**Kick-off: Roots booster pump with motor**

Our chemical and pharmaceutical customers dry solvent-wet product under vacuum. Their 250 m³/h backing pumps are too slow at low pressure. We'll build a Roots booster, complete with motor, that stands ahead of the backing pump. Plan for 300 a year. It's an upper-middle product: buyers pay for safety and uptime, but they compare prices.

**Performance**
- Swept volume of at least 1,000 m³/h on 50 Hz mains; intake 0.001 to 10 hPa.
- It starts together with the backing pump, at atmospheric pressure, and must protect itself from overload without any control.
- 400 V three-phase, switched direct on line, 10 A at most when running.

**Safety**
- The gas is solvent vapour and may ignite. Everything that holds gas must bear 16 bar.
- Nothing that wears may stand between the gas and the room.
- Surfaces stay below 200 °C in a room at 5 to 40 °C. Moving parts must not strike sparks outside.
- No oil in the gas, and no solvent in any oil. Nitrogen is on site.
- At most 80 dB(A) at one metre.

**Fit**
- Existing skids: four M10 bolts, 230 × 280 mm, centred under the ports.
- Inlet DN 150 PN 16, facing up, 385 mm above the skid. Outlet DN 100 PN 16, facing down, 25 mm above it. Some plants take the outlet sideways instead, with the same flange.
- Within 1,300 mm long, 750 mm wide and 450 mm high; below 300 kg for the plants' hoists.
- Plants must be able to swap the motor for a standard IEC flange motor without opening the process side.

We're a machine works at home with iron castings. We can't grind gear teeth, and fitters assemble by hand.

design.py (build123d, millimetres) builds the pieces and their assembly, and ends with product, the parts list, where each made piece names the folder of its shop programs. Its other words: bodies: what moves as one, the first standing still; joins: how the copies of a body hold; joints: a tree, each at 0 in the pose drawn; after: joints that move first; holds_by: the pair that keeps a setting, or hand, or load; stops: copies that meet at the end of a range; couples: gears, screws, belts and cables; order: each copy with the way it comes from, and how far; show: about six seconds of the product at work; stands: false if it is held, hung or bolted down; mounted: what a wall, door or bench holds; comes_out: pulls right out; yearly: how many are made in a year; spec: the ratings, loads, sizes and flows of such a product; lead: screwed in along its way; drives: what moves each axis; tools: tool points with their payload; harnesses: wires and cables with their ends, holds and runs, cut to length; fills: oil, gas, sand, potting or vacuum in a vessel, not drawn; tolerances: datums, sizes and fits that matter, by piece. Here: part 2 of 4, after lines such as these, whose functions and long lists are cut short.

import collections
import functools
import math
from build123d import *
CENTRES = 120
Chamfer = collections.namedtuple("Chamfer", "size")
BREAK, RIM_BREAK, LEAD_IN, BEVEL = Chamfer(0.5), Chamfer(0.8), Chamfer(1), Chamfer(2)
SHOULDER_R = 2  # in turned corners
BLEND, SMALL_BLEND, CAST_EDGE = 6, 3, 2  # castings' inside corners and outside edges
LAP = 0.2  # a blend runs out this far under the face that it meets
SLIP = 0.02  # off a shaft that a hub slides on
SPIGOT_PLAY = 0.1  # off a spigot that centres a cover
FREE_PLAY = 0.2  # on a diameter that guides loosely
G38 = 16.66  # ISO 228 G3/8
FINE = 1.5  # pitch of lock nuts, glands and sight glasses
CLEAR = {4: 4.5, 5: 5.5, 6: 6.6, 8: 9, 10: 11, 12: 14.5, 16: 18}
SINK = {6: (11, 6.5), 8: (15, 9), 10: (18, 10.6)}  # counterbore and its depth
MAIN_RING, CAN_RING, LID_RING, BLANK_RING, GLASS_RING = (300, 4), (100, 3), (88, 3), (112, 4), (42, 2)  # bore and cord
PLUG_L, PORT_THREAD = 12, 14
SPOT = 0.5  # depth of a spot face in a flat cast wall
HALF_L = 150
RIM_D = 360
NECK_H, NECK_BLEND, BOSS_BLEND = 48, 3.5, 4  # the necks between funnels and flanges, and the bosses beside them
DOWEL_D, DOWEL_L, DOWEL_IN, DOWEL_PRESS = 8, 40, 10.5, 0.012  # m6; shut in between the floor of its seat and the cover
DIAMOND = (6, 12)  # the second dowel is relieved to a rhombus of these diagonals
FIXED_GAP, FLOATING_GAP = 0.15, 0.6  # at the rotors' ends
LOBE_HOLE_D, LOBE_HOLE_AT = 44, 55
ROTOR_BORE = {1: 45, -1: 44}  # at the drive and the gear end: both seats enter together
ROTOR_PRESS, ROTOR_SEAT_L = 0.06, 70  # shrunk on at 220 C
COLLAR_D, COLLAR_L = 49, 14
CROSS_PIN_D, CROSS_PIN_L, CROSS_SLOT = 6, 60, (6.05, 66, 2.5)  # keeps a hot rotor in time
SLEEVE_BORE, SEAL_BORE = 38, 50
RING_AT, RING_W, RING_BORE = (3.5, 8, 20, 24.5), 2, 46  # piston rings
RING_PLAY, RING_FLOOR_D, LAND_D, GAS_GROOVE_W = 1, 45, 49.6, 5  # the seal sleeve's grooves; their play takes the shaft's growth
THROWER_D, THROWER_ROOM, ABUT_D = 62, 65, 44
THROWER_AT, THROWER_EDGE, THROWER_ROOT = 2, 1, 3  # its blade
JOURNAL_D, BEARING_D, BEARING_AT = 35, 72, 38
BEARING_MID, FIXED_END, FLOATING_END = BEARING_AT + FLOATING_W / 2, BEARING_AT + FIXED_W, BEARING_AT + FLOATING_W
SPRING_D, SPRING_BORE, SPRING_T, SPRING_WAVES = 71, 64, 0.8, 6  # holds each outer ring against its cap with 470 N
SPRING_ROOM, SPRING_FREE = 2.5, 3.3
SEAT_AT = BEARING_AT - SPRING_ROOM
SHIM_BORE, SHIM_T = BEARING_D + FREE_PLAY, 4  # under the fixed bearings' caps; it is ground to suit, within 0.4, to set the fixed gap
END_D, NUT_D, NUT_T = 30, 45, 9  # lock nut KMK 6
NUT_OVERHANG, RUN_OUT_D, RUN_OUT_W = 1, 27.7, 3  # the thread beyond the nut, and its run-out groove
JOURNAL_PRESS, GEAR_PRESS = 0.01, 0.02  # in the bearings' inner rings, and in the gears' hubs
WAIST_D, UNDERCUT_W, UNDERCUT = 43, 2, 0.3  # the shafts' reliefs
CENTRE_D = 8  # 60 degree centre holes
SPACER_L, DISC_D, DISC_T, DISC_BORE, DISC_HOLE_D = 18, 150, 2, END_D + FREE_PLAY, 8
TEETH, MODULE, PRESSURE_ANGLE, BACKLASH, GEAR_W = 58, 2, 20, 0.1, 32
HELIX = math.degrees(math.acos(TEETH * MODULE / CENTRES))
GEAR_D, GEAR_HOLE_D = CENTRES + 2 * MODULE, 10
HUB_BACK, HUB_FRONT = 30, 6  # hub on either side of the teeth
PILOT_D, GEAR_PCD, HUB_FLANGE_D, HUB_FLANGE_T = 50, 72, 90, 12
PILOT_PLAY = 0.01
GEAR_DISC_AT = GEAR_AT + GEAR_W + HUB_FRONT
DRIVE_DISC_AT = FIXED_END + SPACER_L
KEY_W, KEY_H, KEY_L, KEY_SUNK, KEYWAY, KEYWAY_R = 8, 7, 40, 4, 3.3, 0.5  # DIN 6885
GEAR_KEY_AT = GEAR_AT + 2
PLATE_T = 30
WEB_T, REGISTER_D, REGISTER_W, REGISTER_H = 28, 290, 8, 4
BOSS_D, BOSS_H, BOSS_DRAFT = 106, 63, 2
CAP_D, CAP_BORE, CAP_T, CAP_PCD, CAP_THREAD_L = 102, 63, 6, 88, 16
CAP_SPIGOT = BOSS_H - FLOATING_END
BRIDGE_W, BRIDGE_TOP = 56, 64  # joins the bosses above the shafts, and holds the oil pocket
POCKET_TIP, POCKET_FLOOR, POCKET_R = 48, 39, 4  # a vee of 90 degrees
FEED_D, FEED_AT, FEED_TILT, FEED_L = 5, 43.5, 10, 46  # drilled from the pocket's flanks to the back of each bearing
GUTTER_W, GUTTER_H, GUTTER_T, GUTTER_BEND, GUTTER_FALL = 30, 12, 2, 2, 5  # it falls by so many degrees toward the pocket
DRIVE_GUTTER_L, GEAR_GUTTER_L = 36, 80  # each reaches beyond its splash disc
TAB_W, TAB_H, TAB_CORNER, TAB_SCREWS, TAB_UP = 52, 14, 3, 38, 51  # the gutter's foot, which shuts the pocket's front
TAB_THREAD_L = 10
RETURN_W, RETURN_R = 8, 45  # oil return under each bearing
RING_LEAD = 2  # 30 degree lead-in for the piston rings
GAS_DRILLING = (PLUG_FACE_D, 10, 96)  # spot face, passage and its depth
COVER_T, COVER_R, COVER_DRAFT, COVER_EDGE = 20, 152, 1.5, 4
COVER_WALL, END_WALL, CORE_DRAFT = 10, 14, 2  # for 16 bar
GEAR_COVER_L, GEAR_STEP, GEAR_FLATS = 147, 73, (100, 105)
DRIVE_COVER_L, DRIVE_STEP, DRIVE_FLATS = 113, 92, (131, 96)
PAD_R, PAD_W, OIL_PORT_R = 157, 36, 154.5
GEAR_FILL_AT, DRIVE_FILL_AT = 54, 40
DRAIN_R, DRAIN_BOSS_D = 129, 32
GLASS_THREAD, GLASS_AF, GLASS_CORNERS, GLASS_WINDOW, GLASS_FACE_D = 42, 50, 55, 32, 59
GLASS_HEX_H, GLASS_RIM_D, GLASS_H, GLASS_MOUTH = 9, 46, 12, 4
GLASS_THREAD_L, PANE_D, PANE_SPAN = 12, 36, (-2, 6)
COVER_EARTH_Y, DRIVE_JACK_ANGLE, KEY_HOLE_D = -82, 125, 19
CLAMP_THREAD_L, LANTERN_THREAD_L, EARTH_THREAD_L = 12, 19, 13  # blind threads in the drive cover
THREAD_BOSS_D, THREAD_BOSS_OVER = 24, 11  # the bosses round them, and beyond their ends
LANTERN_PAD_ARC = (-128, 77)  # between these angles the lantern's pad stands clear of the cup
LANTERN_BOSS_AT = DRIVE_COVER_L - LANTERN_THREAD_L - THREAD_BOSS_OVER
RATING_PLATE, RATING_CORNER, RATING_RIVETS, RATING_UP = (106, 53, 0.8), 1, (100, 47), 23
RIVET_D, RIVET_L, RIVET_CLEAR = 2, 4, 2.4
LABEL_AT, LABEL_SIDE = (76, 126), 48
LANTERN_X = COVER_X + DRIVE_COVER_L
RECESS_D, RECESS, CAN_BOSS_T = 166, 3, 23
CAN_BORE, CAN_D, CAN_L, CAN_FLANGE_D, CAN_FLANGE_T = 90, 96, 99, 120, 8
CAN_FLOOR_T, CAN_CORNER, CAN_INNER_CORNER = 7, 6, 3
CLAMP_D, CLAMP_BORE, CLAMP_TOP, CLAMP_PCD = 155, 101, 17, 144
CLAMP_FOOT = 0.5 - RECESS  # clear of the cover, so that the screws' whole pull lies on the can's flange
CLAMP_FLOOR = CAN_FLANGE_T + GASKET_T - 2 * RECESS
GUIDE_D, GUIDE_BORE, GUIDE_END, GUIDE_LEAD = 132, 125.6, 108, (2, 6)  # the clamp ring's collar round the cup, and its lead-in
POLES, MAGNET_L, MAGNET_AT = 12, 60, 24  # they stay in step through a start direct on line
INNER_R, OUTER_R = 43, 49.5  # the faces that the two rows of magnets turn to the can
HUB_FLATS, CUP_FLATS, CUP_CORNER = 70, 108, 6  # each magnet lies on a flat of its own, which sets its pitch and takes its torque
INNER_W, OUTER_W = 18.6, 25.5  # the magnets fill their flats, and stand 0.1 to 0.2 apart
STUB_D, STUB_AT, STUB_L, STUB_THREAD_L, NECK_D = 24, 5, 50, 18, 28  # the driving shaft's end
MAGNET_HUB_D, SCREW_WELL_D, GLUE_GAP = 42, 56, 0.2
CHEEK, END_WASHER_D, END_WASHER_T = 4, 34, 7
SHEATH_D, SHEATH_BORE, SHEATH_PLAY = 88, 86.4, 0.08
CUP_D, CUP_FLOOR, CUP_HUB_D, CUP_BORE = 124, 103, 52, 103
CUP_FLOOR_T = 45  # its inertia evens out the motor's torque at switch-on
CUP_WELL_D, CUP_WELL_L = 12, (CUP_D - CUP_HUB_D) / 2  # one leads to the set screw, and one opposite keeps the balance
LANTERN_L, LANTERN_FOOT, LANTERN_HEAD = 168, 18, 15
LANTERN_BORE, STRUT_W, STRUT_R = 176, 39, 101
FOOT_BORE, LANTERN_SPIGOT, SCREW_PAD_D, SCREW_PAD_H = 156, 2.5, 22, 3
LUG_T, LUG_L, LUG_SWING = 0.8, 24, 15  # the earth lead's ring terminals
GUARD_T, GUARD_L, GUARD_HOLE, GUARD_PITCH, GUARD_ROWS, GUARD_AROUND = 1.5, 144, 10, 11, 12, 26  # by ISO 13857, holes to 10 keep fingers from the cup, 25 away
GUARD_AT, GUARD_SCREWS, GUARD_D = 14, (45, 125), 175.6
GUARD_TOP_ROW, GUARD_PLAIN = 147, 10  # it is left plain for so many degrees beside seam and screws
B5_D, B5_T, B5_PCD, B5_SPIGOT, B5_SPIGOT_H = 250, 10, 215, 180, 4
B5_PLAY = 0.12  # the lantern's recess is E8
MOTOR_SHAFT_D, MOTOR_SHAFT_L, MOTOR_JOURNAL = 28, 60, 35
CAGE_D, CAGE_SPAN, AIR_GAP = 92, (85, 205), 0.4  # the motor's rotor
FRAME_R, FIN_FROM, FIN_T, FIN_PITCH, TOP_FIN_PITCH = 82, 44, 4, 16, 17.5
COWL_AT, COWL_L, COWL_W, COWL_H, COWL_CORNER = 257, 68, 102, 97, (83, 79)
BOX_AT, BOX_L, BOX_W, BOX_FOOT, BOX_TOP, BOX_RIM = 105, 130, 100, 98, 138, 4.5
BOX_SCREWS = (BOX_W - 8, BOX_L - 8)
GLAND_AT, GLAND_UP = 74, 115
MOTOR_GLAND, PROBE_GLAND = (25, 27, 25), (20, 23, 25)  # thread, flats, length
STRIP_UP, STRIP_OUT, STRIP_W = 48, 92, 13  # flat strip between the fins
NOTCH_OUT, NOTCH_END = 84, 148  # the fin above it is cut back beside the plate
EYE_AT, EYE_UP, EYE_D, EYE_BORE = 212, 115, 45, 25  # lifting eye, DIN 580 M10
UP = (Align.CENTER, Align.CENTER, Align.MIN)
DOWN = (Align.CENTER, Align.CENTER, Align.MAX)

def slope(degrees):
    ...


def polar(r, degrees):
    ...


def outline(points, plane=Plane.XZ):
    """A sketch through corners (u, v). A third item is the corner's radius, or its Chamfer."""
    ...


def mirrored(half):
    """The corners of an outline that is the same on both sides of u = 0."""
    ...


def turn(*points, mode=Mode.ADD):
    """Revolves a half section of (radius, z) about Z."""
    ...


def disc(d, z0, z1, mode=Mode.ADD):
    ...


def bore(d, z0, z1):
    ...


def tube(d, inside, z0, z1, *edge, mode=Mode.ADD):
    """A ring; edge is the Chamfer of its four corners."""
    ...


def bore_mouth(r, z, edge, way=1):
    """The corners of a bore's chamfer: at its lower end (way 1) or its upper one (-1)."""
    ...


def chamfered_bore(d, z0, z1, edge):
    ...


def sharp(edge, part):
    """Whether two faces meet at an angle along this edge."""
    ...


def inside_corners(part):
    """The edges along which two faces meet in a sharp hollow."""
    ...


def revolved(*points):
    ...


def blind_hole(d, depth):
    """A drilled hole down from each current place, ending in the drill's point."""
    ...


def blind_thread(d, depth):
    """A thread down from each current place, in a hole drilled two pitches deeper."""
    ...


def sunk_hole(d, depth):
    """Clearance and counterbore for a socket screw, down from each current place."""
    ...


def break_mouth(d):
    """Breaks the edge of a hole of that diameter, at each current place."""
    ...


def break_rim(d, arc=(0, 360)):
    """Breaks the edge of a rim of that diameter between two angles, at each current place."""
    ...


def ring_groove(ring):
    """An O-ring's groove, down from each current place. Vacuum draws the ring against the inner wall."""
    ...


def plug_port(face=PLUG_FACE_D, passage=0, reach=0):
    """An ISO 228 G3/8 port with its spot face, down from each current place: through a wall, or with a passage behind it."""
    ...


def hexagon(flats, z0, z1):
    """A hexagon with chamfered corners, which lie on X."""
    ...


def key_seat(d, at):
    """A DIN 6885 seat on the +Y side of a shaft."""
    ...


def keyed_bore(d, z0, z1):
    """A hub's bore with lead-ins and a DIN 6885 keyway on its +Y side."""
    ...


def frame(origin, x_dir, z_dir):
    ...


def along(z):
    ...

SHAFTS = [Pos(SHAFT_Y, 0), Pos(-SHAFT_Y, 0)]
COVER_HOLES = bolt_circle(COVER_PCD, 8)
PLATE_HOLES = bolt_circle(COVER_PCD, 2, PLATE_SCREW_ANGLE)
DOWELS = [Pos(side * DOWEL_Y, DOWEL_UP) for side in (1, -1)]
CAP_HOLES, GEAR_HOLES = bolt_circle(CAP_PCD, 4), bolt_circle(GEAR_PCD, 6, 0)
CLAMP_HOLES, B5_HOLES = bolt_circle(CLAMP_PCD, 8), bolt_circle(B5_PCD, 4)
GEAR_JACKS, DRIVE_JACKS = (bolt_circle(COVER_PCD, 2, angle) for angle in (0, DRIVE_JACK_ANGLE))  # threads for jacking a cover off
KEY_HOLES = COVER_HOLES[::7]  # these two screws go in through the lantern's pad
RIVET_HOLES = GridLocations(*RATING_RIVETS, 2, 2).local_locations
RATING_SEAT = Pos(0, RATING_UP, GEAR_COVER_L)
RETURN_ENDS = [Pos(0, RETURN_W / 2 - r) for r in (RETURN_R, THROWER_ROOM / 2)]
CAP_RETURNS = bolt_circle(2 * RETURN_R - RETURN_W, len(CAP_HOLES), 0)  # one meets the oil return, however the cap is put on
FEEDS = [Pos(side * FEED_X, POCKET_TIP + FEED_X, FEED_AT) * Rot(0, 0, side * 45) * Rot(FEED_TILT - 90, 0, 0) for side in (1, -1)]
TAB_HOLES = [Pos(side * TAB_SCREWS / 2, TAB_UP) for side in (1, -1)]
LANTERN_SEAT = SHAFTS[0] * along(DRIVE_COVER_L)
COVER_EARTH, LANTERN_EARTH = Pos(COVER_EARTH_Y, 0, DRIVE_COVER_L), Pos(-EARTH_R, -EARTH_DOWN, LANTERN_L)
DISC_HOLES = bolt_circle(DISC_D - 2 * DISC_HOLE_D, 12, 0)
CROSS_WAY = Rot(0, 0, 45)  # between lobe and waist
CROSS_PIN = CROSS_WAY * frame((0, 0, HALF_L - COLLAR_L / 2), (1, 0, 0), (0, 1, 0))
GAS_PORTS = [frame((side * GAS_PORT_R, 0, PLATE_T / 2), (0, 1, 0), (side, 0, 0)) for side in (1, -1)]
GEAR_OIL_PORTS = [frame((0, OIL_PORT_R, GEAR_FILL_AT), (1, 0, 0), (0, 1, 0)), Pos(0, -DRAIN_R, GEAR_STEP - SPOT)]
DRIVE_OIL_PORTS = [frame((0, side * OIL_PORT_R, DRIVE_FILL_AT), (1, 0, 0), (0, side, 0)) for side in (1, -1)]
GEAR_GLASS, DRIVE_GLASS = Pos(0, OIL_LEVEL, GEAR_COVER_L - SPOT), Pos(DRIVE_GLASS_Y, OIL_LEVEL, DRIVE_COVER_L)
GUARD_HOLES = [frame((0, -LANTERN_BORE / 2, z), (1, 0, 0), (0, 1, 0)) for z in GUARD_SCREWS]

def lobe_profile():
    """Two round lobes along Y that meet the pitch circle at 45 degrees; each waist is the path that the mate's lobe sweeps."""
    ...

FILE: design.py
def make_rotor():
    """z = 0 is the middle of the chamber, +Z the drive end."""
    z0, z1, r, small = FLOATING_GAP - HALF_L, HALF_L - FIXED_GAP, ROTOR_BORE[1] / 2, ROTOR_BORE[-1] / 2
    collar, step, recess = HALF_L - COLLAR_L, ROTOR_SEAT_L - HALF_L, COLLAR_D / 2 + 0.5
    with BuildPart() as rotor:
        extrude(along(z0) * lobe_profile(), z1 - z0, dir=(0, 0, 1))
        turn((0, z0), (small, z0), (small, step), (r, step), (r, collar - 1), (r + 0.5, collar), (recess, collar), (recess, z1), (0, z1), mode=Mode.SUBTRACT)
        with BuildSketch(Plane(CROSS_WAY * along(collar))):
            RectangleRounded(*CROSS_SLOT)
        extrude(amount=COLLAR_L, mode=Mode.SUBTRACT)
        with GridLocations(0, 2 * LOBE_HOLE_AT, 1, 2):
            bore(LOBE_HOLE_D, z0, z1)
    return rotor.part


def undercut(r, z, way=1):
    """The corners of a relief for the grinding wheel, from a shoulder at z to the seat of radius r beside it."""
    return [(r - UNDERCUT, z), (r - UNDERCUT, z + way * UNDERCUT_W), (r, z + way * UNDERCUT_W)][::way]


def shaft_steps(bearing_end, hub_d, disc_at):
    """Half section from the chamber outward: sleeve seat, bearing seat, hub seat and M30 x 1.5 for the lock nut."""
    sleeve, journal, hub, end = (SLEEVE_BORE - SLIP) / 2, (JOURNAL_D + JOURNAL_PRESS) / 2, hub_d / 2, END_D / 2
    tip = disc_at + DISC_T + NUT_T + NUT_OVERHANG
    steps = [*undercut(sleeve, 0), (sleeve, BEARING_AT - 3), (sleeve - 0.5, BEARING_AT - 2),
             *undercut(journal, BEARING_AT - 2), (journal, bearing_end - 1.5), (journal - 0.5, bearing_end - 0.5),
             *undercut(hub, bearing_end - 0.5), (hub, disc_at - RUN_OUT_W),
             (RUN_OUT_D / 2, disc_at - RUN_OUT_W), (RUN_OUT_D / 2, disc_at), (end, disc_at), (end, tip - 1), (NECK_D / 2, tip)]
    return [(r, HALF_L + z) for r, z in steps]


def shaft_threads():
    return [{"male": True, "d": END_D, "pitch": FINE, "from": [0, 0, side * (HALF_L + at)], "to": [0, 0, side * (HALF_L + at + DISC_T + NUT_T + NUT_OVERHANG)]}
            for side, at in ((1, DRIVE_DISC_AT), (-1, GEAR_DISC_AT))]


def shaft(stub, centre_d=CENTRE_D):
    """Both shafts are alike as far as the drive end's lock nut. The rotor is shrunk onto two seats, with a waist between them."""
    seat, small = ((d + ROTOR_PRESS) / 2 for d in ROTOR_BORE.values())
    waist, relief, collar = WAIST_D / 2, HALF_L - ROTOR_SEAT_L, HALF_L - COLLAR_L
    gear_end = [(r, -z) for r, z in reversed(shaft_steps(FLOATING_END, END_D + GEAR_PRESS, GEAR_DISC_AT))]
    middle = [(waist, -HALF_L), (small, 2 - HALF_L), (small, -relief), (waist, 2 - relief), (waist, relief - 4), (seat, relief),
              *undercut(seat, collar, -1), (COLLAR_D / 2, collar), (COLLAR_D / 2, HALF_L)]
    section = gear_end + middle + shaft_steps(FIXED_END, END_D - SLIP, DRIVE_DISC_AT) + stub
    z0, z1 = section[0][1], section[-1][1]
    turn((0, z0 + CENTRE_D / 2 / slope(30)), (CENTRE_D / 2, z0), *section, (centre_d / 2, z1), (0, z1 - centre_d / 2 / slope(30)))
    key_seat(END_D, GEAR_KEY_X)
    with Locations(CROSS_PIN):
        bore(CROSS_PIN_D, -COLLAR_D, COLLAR_D)


STUB_X = LANTERN_X + STUB_AT
STUB_END, STUB_CENTRE_D = STUB_X + STUB_L - 1, CENTRE_D + 3
GEAR_KEY_X, STUB_KEY_X = -HALF_L - GEAR_KEY_AT, STUB_X + STUB_L / 2


def make_driving_shaft():
    r = (STUB_D - SLIP) / 2
    with BuildPart() as driving:
        shaft([(NECK_D / 2, STUB_X), *undercut(r, STUB_X), (r, STUB_END - 1), (r - 1, STUB_END)], STUB_CENTRE_D)
        key_seat(STUB_D, STUB_KEY_X)
        with Locations(along(STUB_END)):
            blind_thread(8, STUB_THREAD_L)
    return driving.part


def make_driven_shaft():
    with BuildPart() as driven:
        shaft([])
    return driven.part


def make_seal_sleeve():
    """Carries two pairs of piston rings, with the sealing gas's groove between them."""
    grooves = [(z + RING_W / 2, RING_W + RING_PLAY) for z in RING_AT] + [(PLATE_T / 2, GAS_GROOVE_W)]
    with BuildPart() as sleeve:
        tube(LAND_D, SLEEVE_BORE, 0, PLATE_T, BREAK)
        for middle, width in grooves:
            tube(SEAL_BORE, RING_FLOOR_D, middle - width / 2, middle + width / 2, mode=Mode.SUBTRACT)
    return sleeve.part


def make_piston_ring():
    with BuildPart() as ring:
        tube(SEAL_BORE + 0.04, RING_BORE, 0, RING_W)
        Box(0.3, SEAL_BORE, RING_W, align=(Align.CENTER, Align.MIN, Align.MIN), mode=Mode.SUBTRACT)
    return ring.part


def make_oil_thrower():
    a, hub, r, length = SLEEVE_BORE / 2, ABUT_D / 2, THROWER_D / 2, BEARING_AT - PLATE_T
    with BuildPart() as thrower:
        turn((a, 0, BREAK), (hub, 0), (hub, THROWER_AT), (r, THROWER_AT), (r, THROWER_AT + THROWER_EDGE),
             (hub, THROWER_AT + THROWER_ROOT), (hub, length), (a, length, BREAK))
    return thrower.part


def make_spacer():
    with BuildPart() as spacer:
        tube(ABUT_D, END_D, 0, SPACER_L, BREAK)
    return spacer.part


def make_nut_washer():
    """Stands where the other shaft has its splash disc."""
    with BuildPart() as washer:
        tube(42, END_D + 0.1, 0, DISC_T)
    return washer.part


def make_splash_disc():
    with BuildPart() as splash:
        with BuildSketch():
            Circle(DISC_D / 2)
            Circle(DISC_BORE / 2, mode=Mode.SUBTRACT)
            with Locations(DISC_HOLES):  # these lift the oil
                Circle(DISC_HOLE_D / 2, mode=Mode.SUBTRACT)
        extrude(amount=DISC_T)
    return splash.part


def make_lock_nut():
    r, a = NUT_D / 2, END_D / 2
    with BuildPart() as nut:
        turn((a, 0), (19, 0), (r, 2), (r, NUT_T), (a, NUT_T))
        with PolarLocations(r, 4):
            Box(4, 5, NUT_T, align=UP, mode=Mode.SUBTRACT)
    return nut.part


def make_key():
    """Lies along Z, on the floor of its seat at y = 0."""
    with BuildPart() as key:
        with BuildSketch(Plane.ZX):
            SlotOverall(KEY_L, KEY_W)
        extrude(amount=KEY_H)
        chamfer([e for f in key.faces().filter_by(Plane.ZX) for e in f.edges()], 0.4)
    return key.part


# ---------------------------------------------------------------- Timing gears

def helical_teeth(hand):
    """Involute teeth from z = 0, where one of them lies on +X; hand is 1 for a right-hand helix."""
    pitch, tip, root = CENTRES / 2, GEAR_D / 2, CENTRES / 2 - 1.25 * MODULE
    base = pitch * math.cos(math.atan(slope(PRESSURE_ANGLE) / math.cos(math.radians(HELIX))))

    def involute(r):
        return math.tan(math.acos(base / r)) - math.acos(base / r)

    radii = [root + (tip - root) * k / 4 for k in range(5)]
    flank = [(r, math.degrees(math.pi / (2 * TEETH) - BACKLASH / (4 * pitch) + involute(pitch) - involute(r))) for r in radii]
    edges = []
    for at in (k * 360 / TEETH for k in range(TEETH)):
        rising, falling = ([Vector(polar(r, at + side * half)) for r, half in flank] for side in (-1, 1))
        edges += [Edge.make_spline(rising), Edge.make_three_point_arc(rising[-1], polar(tip, at), falling[-1]), Edge.make_spline(falling[::-1]),
                  Edge.make_three_point_arc(falling[0], polar(root, at + 180 / TEETH), polar(root, at + 360 / TEETH - flank[0][1]))]
    return Solid.extrude_linear_with_rotation(Face(Wire(edges)), (0, 0, 0), (0, 0, GEAR_W), hand * math.degrees(GEAR_W * slope(HELIX) / pitch))


def driving_gear(rim):
    hub, web, z0, z1 = ABUT_D / 2, PILOT_D / 2, -HUB_BACK, GEAR_W + HUB_FRONT
    with BuildPart() as gear:
        turn((0, z0), (hub, z0, BREAK), (hub, 0, SHOULDER_R), (web, 0), (web, GEAR_W), (hub, GEAR_W, SHOULDER_R), (hub, z1, BREAK), (0, z1))
        add(rim)
        keyed_bore(END_D, z0, z1)
    return gear.part


def driven_gear(rim):
    """A rim on the hub's pilot. Its wide screw holes let it turn while the lobe gaps are set."""
    with BuildPart() as gear:
        add(rim)
        chamfered_bore(PILOT_D, 0, GEAR_W, LEAD_IN)
        with Locations(GEAR_HOLES):
            bore(GEAR_HOLE_D, 0, GEAR_W)
    return gear.part


def make_driving_gear():
    return driving_gear(helical_teeth(1))


def make_driven_gear():
    return driven_gear(helical_teeth(-1))


def make_gear_hub():
    hub, pilot, r, end = ABUT_D / 2, (PILOT_D - PILOT_PLAY) / 2, HUB_FLANGE_D / 2, GEAR_W + HUB_FRONT
    with BuildPart() as gear_hub:
        turn((0, -HUB_BACK), (hub, -HUB_BACK, BREAK), (hub, -HUB_FLANGE_T, SHOULDER_R), (r, -HUB_FLANGE_T, BREAK), (r, 0),
             *undercut(pilot, 0), (pilot, end, LEAD_IN), (0, end))
        keyed_bore(END_D, -HUB_BACK, end)
        with Locations(GEAR_HOLES):
            bore(8, -HUB_FLANGE_T, 0)
    return gear_hub.part


# ---------------------------------------------------------------- Bearing plates

def oil_return(z0, z1):
    """The slot under a bearing, at each current place."""
    outer, inner = (p.position for p in RETURN_ENDS)
    with BuildPart() as slot:
        with BuildSketch(Plane.XY.offset(z0)):
            SlotCenterPoint((inner + outer) / 2, outer, RETURN_W)
        extrude(amount=z1 - z0)
    add(slot.part, mode=Mode.SUBTRACT)


def bearing_plate_casting():
    r, register, boss, top = RIM_D / 2, (REGISTER_D - SPIGOT_PLAY) / 2, BOSS_D / 2, PLATE_T + REGISTER_H
    with BuildPart() as casting:
        turn((0, 0), (r, 0, RIM_BREAK), (r, PLATE_T, RIM_BREAK), (register, PLATE_T), (register, top, LEAD_IN),
             (register - REGISTER_W, top), (register - REGISTER_W - 1, WEB_T, SMALL_BLEND), (0, WEB_T))
        grown = slope(BOSS_DRAFT) * (BOSS_H - WEB_T)
        with BuildSketch(Plane.XY.offset(WEB_T)) as bosses:
            with Locations(SHAFTS):
                Circle(boss + grown)
            Rectangle(BRIDGE_W + 2 * grown, BRIDGE_TOP + grown, align=(Align.CENTER, Align.MIN))
            fillet(bosses.vertices().filter_by_position(Axis.X, -BRIDGE_W, BRIDGE_W), BLEND - 1)
        extrude(amount=BOSS_H - WEB_T, taper=BOSS_DRAFT)
        fillet(inside_corners(casting.part).filter_by_position(Axis.Z, 0, WEB_T + LAP), BOSS_BLEND)
    return casting.part


def make_bearing_plate():
    """The same at both ends; z = 0 closes the chamber."""
    seal, room, seat = SEAL_BORE / 2, THROWER_ROOM / 2, BEARING_D / 2
    with BuildPart() as plate:
        add(bearing_plate_casting())
        with Locations(SHAFTS):
            add(revolved((0, 0), (seal, 0), (seal, PLATE_T - RING_LEAD), (seal + RING_LEAD * slope(30), PLATE_T), (room, PLATE_T), (room, SEAT_AT),
                         (seat, SEAT_AT), *bore_mouth(seat, BOSS_H, BREAK, -1), (0, BOSS_H)), mode=Mode.SUBTRACT)
            oil_return(PLATE_T, BOSS_H)
        with Locations([along(BOSS_H) * s * p for s in SHAFTS for p in CAP_HOLES]):
            blind_thread(6, CAP_THREAD_L)
        half = BRIDGE_W / 2
        vee = [(0, POCKET_TIP, POCKET_R), (half, POCKET_TIP + half), (-half, POCKET_TIP + half)]
        extrude(outline(vee, Plane.XY.offset(POCKET_FLOOR)), BOSS_H - POCKET_FLOOR, mode=Mode.SUBTRACT)
        with Locations(FEEDS):
            bore(FEED_D, -FEED_L, 1)
        with Locations([along(BOSS_H) * p for p in TAB_HOLES]):
            blind_thread(5, TAB_THREAD_L)
        with Locations(Rot(180, 0, 0), along(PLATE_T)):
            ring_groove(MAIN_RING)
        with Locations(COVER_HOLES):
            bore(CLEAR[10], 0, PLATE_T)
        with Locations([along(PLATE_T) * p for p in PLATE_HOLES]):
            sunk_hole(8, PLATE_T)
        with Locations(DOWELS):
            bore(DOWEL_D, 0, PLATE_T)
        with Locations(GAS_PORTS):
            plug_port(*GAS_DRILLING)
    return plate.part


def make_bearing_cap():
    """The bearing's outer ring bears on its spigot, at z = 0."""
    a, spigot, r, top = CAP_BORE / 2, (BEARING_D - FREE_PLAY) / 2, CAP_D / 2, CAP_SPIGOT + CAP_T
    with BuildPart() as cap:
        turn((a, 0), (spigot, 0, BREAK), (spigot, CAP_SPIGOT), (r, CAP_SPIGOT), (r, top, BREAK), (a, top, BEVEL))
        with Locations(CAP_HOLES):
            bore(CLEAR[6], 0, top)
        with Locations(CAP_RETURNS):
            bore(RETURN_W, 0, top)
    return cap.part


def plain_ring(d, inside, length, *edge):
    with BuildPart() as ring:
        tube(d, inside, 0, length, *edge)
    return ring.part


def make_bearing_shim():
    """Lies between boss and cap, where it can be changed with the bearing in place. It centres the cap's spigot."""
    with BuildPart() as shim:
        with BuildSketch():
            Circle(CAP_D / 2)
            Circle(SHIM_BORE / 2, mode=Mode.SUBTRACT)
            for angle in (0, 90):  # one notch meets the oil return
                SlotOverall(2 * RETURN_R, RETURN_W, rotation=angle, mode=Mode.SUBTRACT)
            with Locations(CAP_HOLES):
                Circle(CLEAR[6] / 2, mode=Mode.SUBTRACT)
        extrude(amount=SHIM_T)
    return shim.part


def make_bearing_spring():
    """A wave spring, drawn 0.2 into the ring that it presses."""
    swing, points = (SPRING_ROOM + 0.2 - SPRING_T) / 2, 8 * SPRING_WAVES
    with BuildLine() as rims:
        for d in (SPRING_BORE, SPRING_D):
            Spline([(*polar(d / 2, k * 360 / points), swing * (1 - math.cos(k * math.pi / 4))) for k in range(points)], periodic=True)
    with BuildPart() as spring:
        add(Solid.extrude(Face.make_surface_from_curves(*rims.edges()), (0, 0, SPRING_T)))
    return spring.part


def bearing_outer(width):
    """Outer ring, balls or rollers, and cage, as one ring."""
    r, a, rib = BEARING_D / 2, ABUT_D / 2 + 0.02, 30
    with BuildPart() as ring:
        turn((a, 3), (rib, 3), (rib, 0), (r, 0, BREAK), (r, width, BREAK), (rib, width), (rib, width - 3), (a, width - 3))
    return ring.part


def gutter(length):
    """Catches the oil that drips from the cover's roof, and leads it into the plate's pocket. Its tab lies on z = 0."""
    t, outer = GUTTER_T, GUTTER_BEND + GUTTER_T
    neck, bend_y = GUTTER_W - 2 * outer, BRIDGE_TOP - GUTTER_BEND
    bend = Axis((0, bend_y, outer), (1, 0, 0))
    floor = Pos(bend.position) * Rot(-GUTTER_FALL, 0, 0) * Pos(0, GUTTER_BEND)
    upright = (Align.CENTER, Align.MIN)
    with BuildPart() as part:
        with BuildSketch() as tab:
            with Locations((0, TAB_UP)):
                RectangleRounded(TAB_W, TAB_H, TAB_CORNER)
                Rectangle(neck, bend_y - TAB_UP, align=upright)
            fillet(tab.vertices().filter_by_position(Axis.X, -neck / 2 - 1, neck / 2 + 1).group_by(Axis.Y)[0], t)
            with Locations(TAB_HOLES):
                Circle(CLEAR[5] / 2, mode=Mode.SUBTRACT)
        extrude(amount=t)
        revolve(part.faces().sort_by(Axis.Y)[-1], bend, 90 - GUTTER_FALL)
        with BuildSketch(Plane(floor)):  # the walls start one thickness beyond the bend
            Rectangle(neck, t, align=upright)
        extrude(amount=t)
        with BuildSketch(Plane(floor).offset(t)):
            RectangleRounded(GUTTER_W, 2 * GUTTER_H, outer, align=upright)
            offset(amount=-t, mode=Mode.SUBTRACT)
            Rectangle(GUTTER_W, GUTTER_H, align=upright, mode=Mode.INTERSECT)
        extrude(amount=length - t)
    return part.part


def make_drive_gutter():
    return gutter(DRIVE_GUTTER_L)


def make_gear_gutter():
    return gutter(GEAR_GUTTER_L)


def make_dowel(d=DOWEL_D, length=DOWEL_L):
    """ISO 2338, m6."""
    with BuildPart() as dowel:
        disc(d + DOWEL_PRESS, 0, length)
        chamfer(dowel.edges().filter_by(GeomType.CIRCLE), d / 10)
    return dowel.part


def make_diamond_pin():
    """Its head bears only across the line to the round dowel, so the holes' distance needn't match."""
    (w, h), shank_r, head_r, neck = (size / 2 for size in DIAMOND), (DOWEL_D + DOWEL_PRESS) / 2, (DOWEL_D - SLIP) / 2, DOWEL_IN - 0.5
    with BuildPart() as pin:
        with BuildSketch(Plane.XY.offset(neck)):
            Polygon((w, 0), (0, h), (-w, 0), (0, -h))
        extrude(amount=DOWEL_L - neck)
        turn((0, 0), (head_r, 0), (head_r, DOWEL_L, RIM_BREAK), (0, DOWEL_L), mode=Mode.INTERSECT)
        turn((0, 0), (shank_r, 0, RIM_BREAK), (shank_r, neck, BREAK), (0, neck))
    return pin.part


# ---------------------------------------------------------------- Covers

def cover_shell(length, step, flats, inset):
    """A drafted cup whose top and bottom are stepped back to flats; inset gives the room inside."""
    draft, start = slope(COVER_DRAFT), -1 if inset else COVER_T - 1
    r, end = COVER_R - inset, length - (END_WALL if inset else 0)
    with BuildPart() as shell:
        turn((0, start), (r + draft * (COVER_T - start), start), (r - draft * (end - COVER_T), end), (0, end))
        for side, flat in zip((1, -1), flats):
            y, z = flat - inset, step - inset
            notch = [(y, end), (y + draft * (end - z), z, 5 + inset), (RIM_D, z), (RIM_D, end)]
            extrude(outline([(side * p[0], *p[1:]) for p in notch], Plane.YZ), RIM_D, both=True, mode=Mode.SUBTRACT)
        fillet([e for e in shell.edges() if e.center().Z > start + 1 and sharp(e, shell.part)], COVER_EDGE)
    return shell.part


def cover_flange():
    r, root = RIM_D / 2, COVER_R - LAP / 2
    turn((0, 0), (r, 0, RIM_BREAK), (r, COVER_T, 1.5), (root, COVER_T, COVER_EDGE), (root - LAP, COVER_T + BLEND), (0, COVER_T + BLEND))


def oil_pad(at, side):
    """The raised pad of a filler (side 1) or drain (-1). It runs back to the flange, and grows by the draft on its way."""
    lean = slope(COVER_DRAFT)
    with BuildPart() as pad:
        with BuildSketch(Plane((0, side * PAD_R, at), (0, -side * lean, 1), (0, side, lean))):
            with BuildLine():
                nose = CenterArc((0, 0), PAD_W / 2, COVER_DRAFT - 90, 180 - 2 * COVER_DRAFT)
                run = at - COVER_T / 2
                Polyline(nose @ 1, (-run, PAD_W / 2 + lean * run), (-run, -PAD_W / 2 - lean * run), nose @ 0)
            make_face()
        extrude(amount=COVER_R - COVER_WALL - 4 - PAD_R)
        fillet(pad.faces().sort_by(Axis.Y)[-1 if side > 0 else 0].edges(), CAST_EDGE)
    return pad.part


def cover_holes(jacks):
    r = REGISTER_D / 2
    turn((0, 0), *bore_mouth(r, 0, BREAK), (r, REGISTER_H + 1), (0, REGISTER_H + 1), mode=Mode.SUBTRACT)
    with Locations([along(COVER_T) * p for p in COVER_HOLES]):
        sunk_hole(10, COVER_T)
        break_mouth(SINK[10][0])
    with Locations([along(COVER_T) * p for p in jacks]):
        bore(10, -COVER_T, 0)
        break_mouth(10)


def blended_boss(d, height):
    """A drafted boss that hangs from a wall at z = 0."""
    root, blend = d / 2 + slope(CORE_DRAFT) * height, min(SMALL_BLEND, height - CAST_EDGE)
    return revolved((0, -height), (d / 2, -height, CAST_EDGE), (root, 0, blend), (root + blend + 1, 0), (root + blend + 1, 1), (0, 1))


@functools.cache
def gear_cover_casting():
    shape = GEAR_COVER_L, GEAR_STEP, GEAR_FLATS
    with BuildPart() as room:
        add(cover_shell(*shape, COVER_WALL))
        with Locations((0, -DRAIN_R, GEAR_STEP - COVER_WALL)):
            add(blended_boss(DRAIN_BOSS_D, PORT_THREAD - COVER_WALL), mode=Mode.SUBTRACT)
    with BuildPart() as casting:
        add(cover_shell(*shape, 0))
        cover_flange()
        add(oil_pad(GEAR_FILL_AT, 1))
        fillet(casting.edges(Select.NEW), CAST_EDGE)
        add(room.part, mode=Mode.SUBTRACT)
    return casting.part


def make_gear_cover():
    with BuildPart() as cover:
        add(gear_cover_casting())
        cover_holes(GEAR_JACKS)
        with Locations(GEAR_OIL_PORTS):
            plug_port()
        with Locations(GEAR_GLASS):
            bore(GLASS_FACE_D, 0, SPOT)
            bore(GLASS_THREAD, -END_WALL, 0)
        with Locations([RATING_SEAT * p for p in RIVET_HOLES]):
            blind_hole(RIVET_D, RIVET_L)
    return cover.part

@functools.cache
def drive_cover_casting():
    shape, face = (DRIVE_COVER_L, DRIVE_STEP, DRIVE_FLATS), DRIVE_COVER_L
    with BuildPart() as room:
        add(cover_shell(*shape, COVER_WALL))
        with Locations(LANTERN_SEAT * along(-END_WALL)):
            add(blended_boss(RECESS_D, CAN_BOSS_T - END_WALL), mode=Mode.SUBTRACT)
            with Locations(B5_HOLES[1:3]):
                add(blended_boss(THREAD_BOSS_D, face - END_WALL - LANTERN_BOSS_AT), mode=Mode.SUBTRACT)
        with Locations(COVER_EARTH * along(-END_WALL)):
            add(blended_boss(THREAD_BOSS_D, EARTH_THREAD_L + THREAD_BOSS_OVER - END_WALL), mode=Mode.SUBTRACT)
    with BuildPart() as casting:
        add(cover_shell(*shape, 0))
        cover_flange()
        add([oil_pad(DRIVE_FILL_AT, side) for side in (1, -1)])
        fillet(casting.edges(Select.NEW), CAST_EDGE)
        with Locations(SHAFTS[0]):  # the lantern's pad
            under = DRIVE_STEP - 1
            add(revolved((0, under), (B5_D / 2 + slope(COVER_DRAFT) * (face - under), under), (B5_D / 2, face), (0, face)))
        fillet(casting.edges(Select.NEW), CAST_EDGE)
        with Locations([SHAFTS[0] * along(under) * p for p in B5_HOLES[::3]]):
            add(blended_boss(THREAD_BOSS_D, under - LANTERN_BOSS_AT))
        add(room.part, mode=Mode.SUBTRACT)
    return casting.part


def make_drive_cover():
    with BuildPart() as cover:
        add(drive_cover_casting())
        cover_holes(DRIVE_JACKS)
        with Locations(KEY_HOLES):
            bore(KEY_HOLE_D, LANTERN_BOSS_AT - 1, DRIVE_COVER_L)
        with Locations(DRIVE_OIL_PORTS):
            plug_port()
        with Locations(DRIVE_GLASS):
            bore(GLASS_THREAD, -END_WALL - COVER_EDGE, 0)
        with Locations(LANTERN_SEAT):
            break_rim(B5_D, LANTERN_PAD_ARC)
            bore(RECESS_D, -RECESS, 0)
            bore(CAN_FLANGE_D, -2 * RECESS, 0)
            bore(CAN_BORE, -CAN_BOSS_T - 1, 0)
        with Locations(LANTERN_SEAT * along(-2 * RECESS)):
            ring_groove(CAN_RING)
        with Locations([LANTERN_SEAT * along(-RECESS) * p for p in CLAMP_HOLES]):
            blind_thread(6, CLAMP_THREAD_L)
        with Locations([LANTERN_SEAT * p for p in B5_HOLES]):
            blind_thread(10, LANTERN_THREAD_L)
        with Locations(COVER_EARTH):
            blind_thread(8, EARTH_THREAD_L)
    return cover.part


def make_rating_plate():
    with BuildPart() as plate:
        with BuildSketch():
            RectangleRounded(*RATING_PLATE[:2], RATING_CORNER)
            with Locations(RIVET_HOLES):
                Circle(RIVET_CLEAR / 2, mode=Mode.SUBTRACT)
        extrude(amount=RATING_PLATE[2])
    return plate.part


def make_drive_rivet():
    with BuildPart() as rivet:
        turn((0, -RIVET_L), (RIVET_D / 2 - 0.2, -RIVET_L), (RIVET_D / 2, 0.5 - RIVET_L), (RIVET_D / 2, 0), (1.8, 0), (1.8, 1.3, 1.1), (0, 1.3))
    return rivet.part


def make_warning_label():
    with BuildPart() as label:
        with BuildSketch() as sign:
            RegularPolygon(LABEL_SIDE / math.sqrt(3), 3, rotation=90)
            fillet(sign.vertices(), 1)
        extrude(amount=0.3)
    return label.part


def make_sight_glass():
    """z = 0 bears on the cover; its O-ring lies in a groove under the hexagon."""
    window, pane, rim, corners = GLASS_WINDOW / 2, PANE_D / 2, GLASS_RIM_D / 2, GLASS_CORNERS / 2
    with BuildPart() as glass:
        turn((0, 0), (corners, 0), (corners, GLASS_HEX_H, LEAD_IN), (rim, GLASS_HEX_H), (rim, GLASS_H, RIM_BREAK), (0, GLASS_H))
        with BuildSketch():
            RegularPolygon(GLASS_AF / 2, 6, major_radius=False)
        extrude(amount=GLASS_H, mode=Mode.INTERSECT)
        shank(GLASS_THREAD, GLASS_THREAD_L)
        turn((0, -GLASS_THREAD_L), (pane, -GLASS_THREAD_L), (pane, PANE_SPAN[1]), (window, PANE_SPAN[1]),
             *bore_mouth(window, GLASS_H, Chamfer(GLASS_MOUTH), -1), (0, GLASS_H), mode=Mode.SUBTRACT)
        with Locations(Rot(180, 0, 0)):
            ring_groove(GLASS_RING)
    return glass.part


def make_window():
    with BuildPart() as window:
        disc(PANE_D, *PANE_SPAN)
    return window.part


def make_plug():
    """DIN 910, G3/8; z = 0 bears on its seal."""
    with BuildPart() as plug:
        turn((0, -PLUG_L), (G38 / 2, -PLUG_L, LEAD_IN), (G38 / 2, 0), (11, 0), (11, 3), (0, 3))
        add(hexagon(17, 3, 9))
        turn((0, 9), (2, 9), (0, 8.2), mode=Mode.SUBTRACT)  # centre dimple
    return plug.part


# ---------------------------------------------------------------- Magnetic coupling; z = 0 is the drive cover's face

MAGNET_END = MAGNET_AT + MAGNET_L


def make_inner_magnet():
    """One pole, on +X."""
    with BuildPart() as pole:
        with BuildSketch():
            with Locations((HUB_FLATS / 2, 0)):
                Rectangle(INNER_R, INNER_W, align=(Align.MIN, Align.CENTER))
            Circle(INNER_R, mode=Mode.INTERSECT)
        extrude(amount=MAGNET_L)
    return pole.part


def make_outer_magnet():
    """One pole, on +X."""
    with BuildPart() as pole:
        with BuildSketch():
            Rectangle(CUP_FLATS / 2, OUTER_W, align=(Align.MIN, Align.CENTER))
            Circle(OUTER_R, mode=Mode.SUBTRACT)
        extrude(amount=MAGNET_L)
    return pole.part


def make_magnet_hub():
    cheek, z0, z1, seat = (SHEATH_BORE - SHEATH_PLAY) / 2, MAGNET_AT - CHEEK, MAGNET_END + CHEEK, STUB_AT + STUB_L
    boss, well = MAGNET_HUB_D / 2, SCREW_WELL_D / 2
    with BuildPart() as hub:
        turn((0, STUB_AT), (boss, STUB_AT, BREAK), (boss, z0, SHOULDER_R), (cheek, z0, BREAK), (cheek, z1, BREAK), (well, z1, BREAK), (well, seat, SHOULDER_R), (0, seat))
        with BuildSketch(Plane.XY.offset(MAGNET_AT)):
            Circle(SHEATH_D / 2)
            RegularPolygon(HUB_FLATS / 2, POLES, major_radius=False, rotation=180 / POLES, mode=Mode.SUBTRACT)
        extrude(amount=MAGNET_L + GLUE_GAP, mode=Mode.SUBTRACT)
        keyed_bore(STUB_D, STUB_AT, seat)
    return hub.part


def make_magnet_sheath():
    """Welded to both of the hub's cheeks, it shuts the inner magnets in gas-tight."""
    with BuildPart() as sheath:
        tube(SHEATH_D, SHEATH_BORE, MAGNET_AT - CHEEK, MAGNET_END + CHEEK)
    return sheath.part


def make_end_washer():
    return plain_ring(END_WASHER_D, CLEAR[8], END_WASHER_T, BREAK)


def make_can():
    a, r, flange = CAN_BORE / 2, CAN_D / 2, (CAN_FLANGE_D - FREE_PLAY) / 2
    z0, z1, floor = -2 * RECESS, CAN_FLANGE_T - 2 * RECESS, CAN_L - CAN_FLOOR_T
    with BuildPart() as can:
        turn((a, z0), (flange, z0, BREAK), (flange, z1), (r, z1, SHOULDER_R), (r, CAN_L, CAN_CORNER), (0, CAN_L), (0, floor), (a, floor, CAN_INNER_CORNER))
    return can.part


def make_clamp_ring():
    """Clamps the can's flange, which centres it. Its collar guides the cup before the magnets reach the can, and catches it if a motor bearing fails."""
    a, pocket, r, guide, collar = (d / 2 for d in (CLAMP_BORE, CAN_FLANGE_D, CLAMP_D, GUIDE_BORE, GUIDE_D))
    flare, lead = GUIDE_LEAD
    with BuildPart() as ring:
        turn((pocket, CLAMP_FOOT, BREAK), (r, CLAMP_FOOT, BREAK), (r, CLAMP_TOP), (collar, CLAMP_TOP), (collar, GUIDE_END), (guide + flare, GUIDE_END),
             (guide, GUIDE_END - lead), (guide, CLAMP_TOP, SHOULDER_R), (a, CLAMP_TOP, BREAK), (a, CLAMP_FLOOR), (pocket, CLAMP_FLOOR))
        with Locations(CLAMP_HOLES):
            bore(CLEAR[6], CLAMP_FOOT, CLAMP_TOP)
    return ring.part


CUP_KEY_AT = LANTERN_L - MOTOR_SHAFT_L / 2
SET_SCREW = frame((0, CUP_HUB_D / 2, CUP_KEY_AT), (1, 0, 0), (0, 1, 0))
CUP_WELLS = [frame((0, side * CUP_D / 2, CUP_KEY_AT), (1, 0, 0), (0, side, 0)) for side in (1, -1)]


def make_magnet_cup():
    """Its hub bears on the motor shaft's shoulder."""
    a, r, hub = CUP_BORE / 2, CUP_D / 2, CUP_HUB_D / 2
    mouth, back = MAGNET_AT - CHEEK, CUP_FLOOR + CUP_FLOOR_T
    with BuildPart() as cup:
        turn((0, CUP_FLOOR), (a, CUP_FLOOR, SHOULDER_R), (a, mouth),
             (r, mouth, LEAD_IN), (r, back, BEVEL), (hub, back, 2 * SHOULDER_R), (hub, LANTERN_L, LEAD_IN), (0, LANTERN_L))
        with BuildSketch(Plane.XY.offset(mouth)) as seats:
            RegularPolygon(CUP_FLATS / 2, POLES, major_radius=False, rotation=180 / POLES)
            fillet(seats.vertices(), CUP_CORNER)
        extrude(amount=MAGNET_END - mouth, mode=Mode.SUBTRACT)
        keyed_bore(MOTOR_SHAFT_D, CUP_FLOOR, LANTERN_L)
        with Locations(CUP_WELLS):
            blind_hole(CUP_WELL_D, CUP_WELL_L)
        with Locations(SET_SCREW):
            bore(8, -hub, 0)
    return cup.part


# ---------------------------------------------------------------- Lantern and guard

def lantern_casting():
    """Two flanges and four struts, still without the bore."""
    r, head, spigot = B5_D / 2, LANTERN_L - LANTERN_HEAD, (RECESS_D - SPIGOT_PLAY) / 2
    with BuildPart() as lantern:
        with BuildPart(mode=Mode.PRIVATE) as struts:
            waist = (LANTERN_FOOT + head) / 2
            turn((0, LANTERN_FOOT - 1), (STRUT_R + 5, LANTERN_FOOT - 1), (STRUT_R + 5, LANTERN_FOOT), (STRUT_R + 1, LANTERN_FOOT, 2.5), (STRUT_R - 1, waist),
                 (STRUT_R + 1, head, 2.5), (STRUT_R + 5, head), (STRUT_R + 5, head + 1), (0, head + 1))
            with BuildPart(mode=Mode.INTERSECT):
                h = STRUT_W / 2
                half = [(h + 5, LANTERN_FOOT - 1), (h + 5, LANTERN_FOOT), (h, LANTERN_FOOT, 4), (h, head, 4), (h + 5, head), (h + 5, head + 1)]
                for plane in (Plane.XZ, Plane.YZ):
                    extrude(outline(mirrored(half), plane), r, both=True)
        turn((0, -LANTERN_SPIGOT), (spigot, -LANTERN_SPIGOT, BREAK), (spigot, 0), (r, 0),
             (r - slope(COVER_DRAFT) * LANTERN_FOOT, LANTERN_FOOT, SMALL_BLEND), (0, LANTERN_FOOT))
        add(struts.part)
        turn((0, head), (r, head, SMALL_BLEND), (r, LANTERN_L), (0, LANTERN_L))
        with Locations([along(LANTERN_FOOT) * p for p in B5_HOLES]):
            pad = SCREW_PAD_D / 2
            add(revolved((0, -1), (pad + 3, -1), (pad + 3, 0), (pad + 0.5, 0, 2), (pad, SCREW_PAD_H, BREAK), (0, SCREW_PAD_H)))
    return lantern.part


def make_lantern():
    a, foot, b5 = LANTERN_BORE / 2, FOOT_BORE / 2, (B5_SPIGOT + B5_PLAY) / 2  # IEC 60072 flange FF215
    floor = LANTERN_L - B5_SPIGOT_H - 1
    with BuildPart() as lantern:
        add(lantern_casting())
        turn((0, -RECESS), (foot, -RECESS), (foot, GUARD_AT), (a, GUARD_AT), (a, floor - 2), (a + 1, floor), (b5, floor),
             *bore_mouth(b5, LANTERN_L, BREAK, -1), (0, LANTERN_L), mode=Mode.SUBTRACT)
        with Locations(Rot(180, 0, 0), along(LANTERN_L)):
            break_rim(B5_D)
        with Locations(B5_HOLES):
            bore(CLEAR[10], 0, LANTERN_FOOT + SCREW_PAD_H)
            bore(12, LANTERN_L - LANTERN_HEAD, LANTERN_L)
        with Locations(LANTERN_EARTH):
            bore(8, -LANTERN_HEAD, 0)
        with Locations(GUARD_HOLES):
            bore(5, -20, 1)
    return lantern.part


GUARD_GRID = [(GUARD_TOP_ROW - row * GUARD_PITCH, (k + row % 2 / 2) * 360 / GUARD_AROUND) for row in range(GUARD_ROWS) for k in range(GUARD_AROUND)]
PERFORATIONS = [(z, angle) for z, angle in GUARD_GRID if abs(angle % 180 - 90) > GUARD_PLAIN]


def make_guard():
    """Perforated sheet, rolled and welded into a closed hoop, which the lantern's bore backs all round. Its seam lies behind the top strut."""
    r = GUARD_D / 2
    with BuildPart() as guard:
        tube(GUARD_D, GUARD_D - 2 * GUARD_T, GUARD_AT, GUARD_AT + GUARD_L)
        with Locations([along(z) * Rot(0, 0, angle) * Rot(0, 90, 0) for z, angle in PERFORATIONS]):
            bore(GUARD_HOLE, r - 3, r + 1)
        with Locations(GUARD_HOLES):
            bore(CLEAR[5], -1, 3)
    return guard.part


LUG_MOUTH = frame((0, -LUG_L, 3.2), (1, 0, 0), (0, -1, 0))


def make_earth_lug():
    """A ring terminal, lying on z = 0 with its barrel toward -Y."""
    with BuildPart() as lug:
        with BuildSketch():
            Circle(7)
            Rectangle(4, LUG_L - 12, align=(Align.CENTER, Align.MAX))
            Circle(4.2, mode=Mode.SUBTRACT)
        extrude(amount=LUG_T)
        with Locations((0, 13 - LUG_L)):
            Box(4, 2, 3, align=UP)
        with Locations(LUG_MOUTH):
            disc(4.4, -14, 0)
    return lug.part


def make_lug_sleeve():
    with BuildPart() as sleeve:
        with Locations(LUG_MOUTH):
            disc(6.2, -11.5, 0)
            bore(4.4, -11.5, 0)
    return sleeve.part


# ---------------------------------------------------------------- Motor (bought); z = 0 is its flange's face

def cowl_section(z, inset=0.0):
    """A square with bulging sides and round corners."""
    w, h, (cx, cy) = COWL_W - inset, COWL_H - inset, (c - inset for c in COWL_CORNER)
    with BuildSketch(Plane.XY.offset(z)) as section:
        with BuildLine():
            for side in (1, -1):
                ThreePointArc((side * cx, -side * cy), (side * w, 0), (side * cx, side * cy))
                ThreePointArc((side * cx, side * cy), (0, side * h), (-side * cx, side * cy))
        make_face()
        fillet(section.vertices(), 28 - inset)
    return section.sketch


def box_plane(height):
    return Plane((0, height, BOX_AT), (1, 0, 0), (0, 1, 0))


GLAND_PLACE = frame((-BOX_W / 2, GLAND_UP, GLAND_AT), (0, 0, 1), (-1, 0, 0))
COWL_SCREWS = [frame((side * STRIP_OUT, STRIP_UP, COWL_AT + 9), (0, 0, 1), (side, 0, 0)) for side in (1, -1)]
BOX_HOLES = [box_plane(BOX_TOP).location * p for p in GridLocations(*BOX_SCREWS, 2, 2).local_locations]
MOTOR_PLATE = frame((-95, 51, 84), (0, 0, 1), (-math.cos(math.radians(20)), math.sin(math.radians(20)), 0))
EYE_SEAT = frame((0, EYE_UP - EYE_D / 2, EYE_AT), (0, 0, 1), (0, 1, 0))
MOTOR_EARTH = frame((-STRIP_OUT, STRIP_UP, 217), (0, 0, 1), (-1, 0, 0))


def terminal_box():
    """The box on top of the motor, with its board of six studs and an earth stud."""
    with BuildPart() as box:
        with BuildSketch(box_plane(FRAME_R - 20)):
            RectangleRounded(BOX_W - 16, BOX_L - 24, 8)
        extrude(amount=BOX_FOOT - FRAME_R + 20)
        with BuildSketch(box_plane(BOX_FOOT)):
            RectangleRounded(BOX_W, BOX_L, 9)
        extrude(amount=BOX_TOP - BOX_FOOT)
        with BuildSketch(box_plane(BOX_TOP)):
            RectangleRounded(BOX_W + 2 * BOX_RIM, BOX_L + 2 * BOX_RIM, 4)
        extrude(amount=-4)
        with Locations((-20, GLAND_UP, BOX_AT + BOX_L / 2)):  # the plugged entry for the thermistors' cable
            add(hexagon(22, 0, 6))
        with BuildSketch(box_plane(BOX_TOP)):
            RectangleRounded(BOX_W - 10, BOX_L - 10, 16)
        extrude(amount=BOX_FOOT + 3 - BOX_TOP, mode=Mode.SUBTRACT)
        with Locations(box_plane(BOX_FOOT + 3).location):
            Box(42, 64, 12, align=UP)
            with GridLocations(20, 20, 2, 3):
                disc(5, 12, 28)
            with Locations((0, BOX_L / 2 - 20)):
                disc(12, 0, 8)
                disc(5, 8, 20)
        with Locations(GLAND_PLACE):
            bore(MOTOR_GLAND[0], -10, 0)
    return box.part


def motor_fins():
    """Level fins at the sides, upright ones above and below, with round tips and sloping noses."""
    tips = cowl_section(0, 2).wire()

    def span(origin, direction):
        return [Vector(p) for p in tips.intersect(Axis(origin, direction))]

    rows = [span((0, k * FIN_PITCH, 0), (1, 0, 0)) for k in (-4, -3, -2, -1, 0, 1, 2, 4)]
    rows += [span(((k - 3.5) * TOP_FIN_PITCH, 0, 0), (0, 1, 0)) for k in range(8)] + [span((0, 0, 0), (1, side, 0)) for side in (1, -1)]
    with BuildPart() as fins:
        with BuildSketch(Plane.XY.offset(FIN_FROM)):
            for a, b in rows:
                with Locations((a + b) / 2):
                    SlotOverall((b - a).length, FIN_T, rotation=math.degrees(math.atan2(b.Y - a.Y, b.X - a.X)))
            Circle(FRAME_R)
        extrude(amount=COWL_AT - 3 - FIN_FROM)
        turn((FRAME_R + 8, FIN_FROM), (B5_D / 2, FIN_FROM), (B5_D / 2, FIN_FROM + 24), mode=Mode.SUBTRACT)
        relief = [(FRAME_R + 2, FIN_FROM), (FRAME_R + 2, BOX_AT + 20), (BOX_FOOT, BOX_AT + 32), (BOX_FOOT, FIN_FROM)]  # under the terminal box
        extrude(outline(relief, Plane.YZ), BOX_W / 2, both=True, mode=Mode.SUBTRACT)
        notch = [(-NOTCH_OUT, FIN_FROM), (-NOTCH_OUT, NOTCH_END), (-STRIP_OUT, NOTCH_END + 16), (-STRIP_OUT, FIN_FROM)]
        extrude(outline(notch, Plane.XZ.offset(-4 * FIN_PITCH)), FIN_T / 2 + 1, both=True, mode=Mode.SUBTRACT)
    return fins.part


def make_motor_case():
    r, spigot, end = B5_D / 2, B5_SPIGOT / 2, COWL_AT + 16
    with BuildPart() as case:
        turn((0, 2), (spigot - 8, 2), (spigot - 8, -B5_SPIGOT_H), (spigot, -B5_SPIGOT_H, BREAK), (spigot, 0), (r, 0), (r, B5_T, 2), (FRAME_R - 6, B5_T, 6),
             (FRAME_R - 6, FIN_FROM - 14), (FRAME_R + 6, FIN_FROM - 14, 2), (FRAME_R + 6, FIN_FROM + 2, 2), (FRAME_R, FIN_FROM + 2), (FRAME_R, end + 2, 6), (0, end + 2))
        with Locations((0, STRIP_UP, FIN_FROM - 6)):
            Box(2 * STRIP_OUT, STRIP_W, end - FIN_FROM + 6, align=UP)
        with Locations(MOTOR_PLATE):
            Box(48, 32, 12, align=DOWN)
        with Locations(B5_HOLES):
            bore(CLEAR[12], 0, B5_T)
        add([terminal_box(), motor_fins()])
        with Locations(EYE_SEAT):
            disc(EYE_BORE + 3, -15, 0)
            bore(EYE_BORE + 5, 0, 10)
        bore(MOTOR_JOURNAL + 0.1, 0, end + 2)
        bore(CAGE_D + 2 * AIR_GAP, FIN_FROM, COWL_AT)
    return case.part
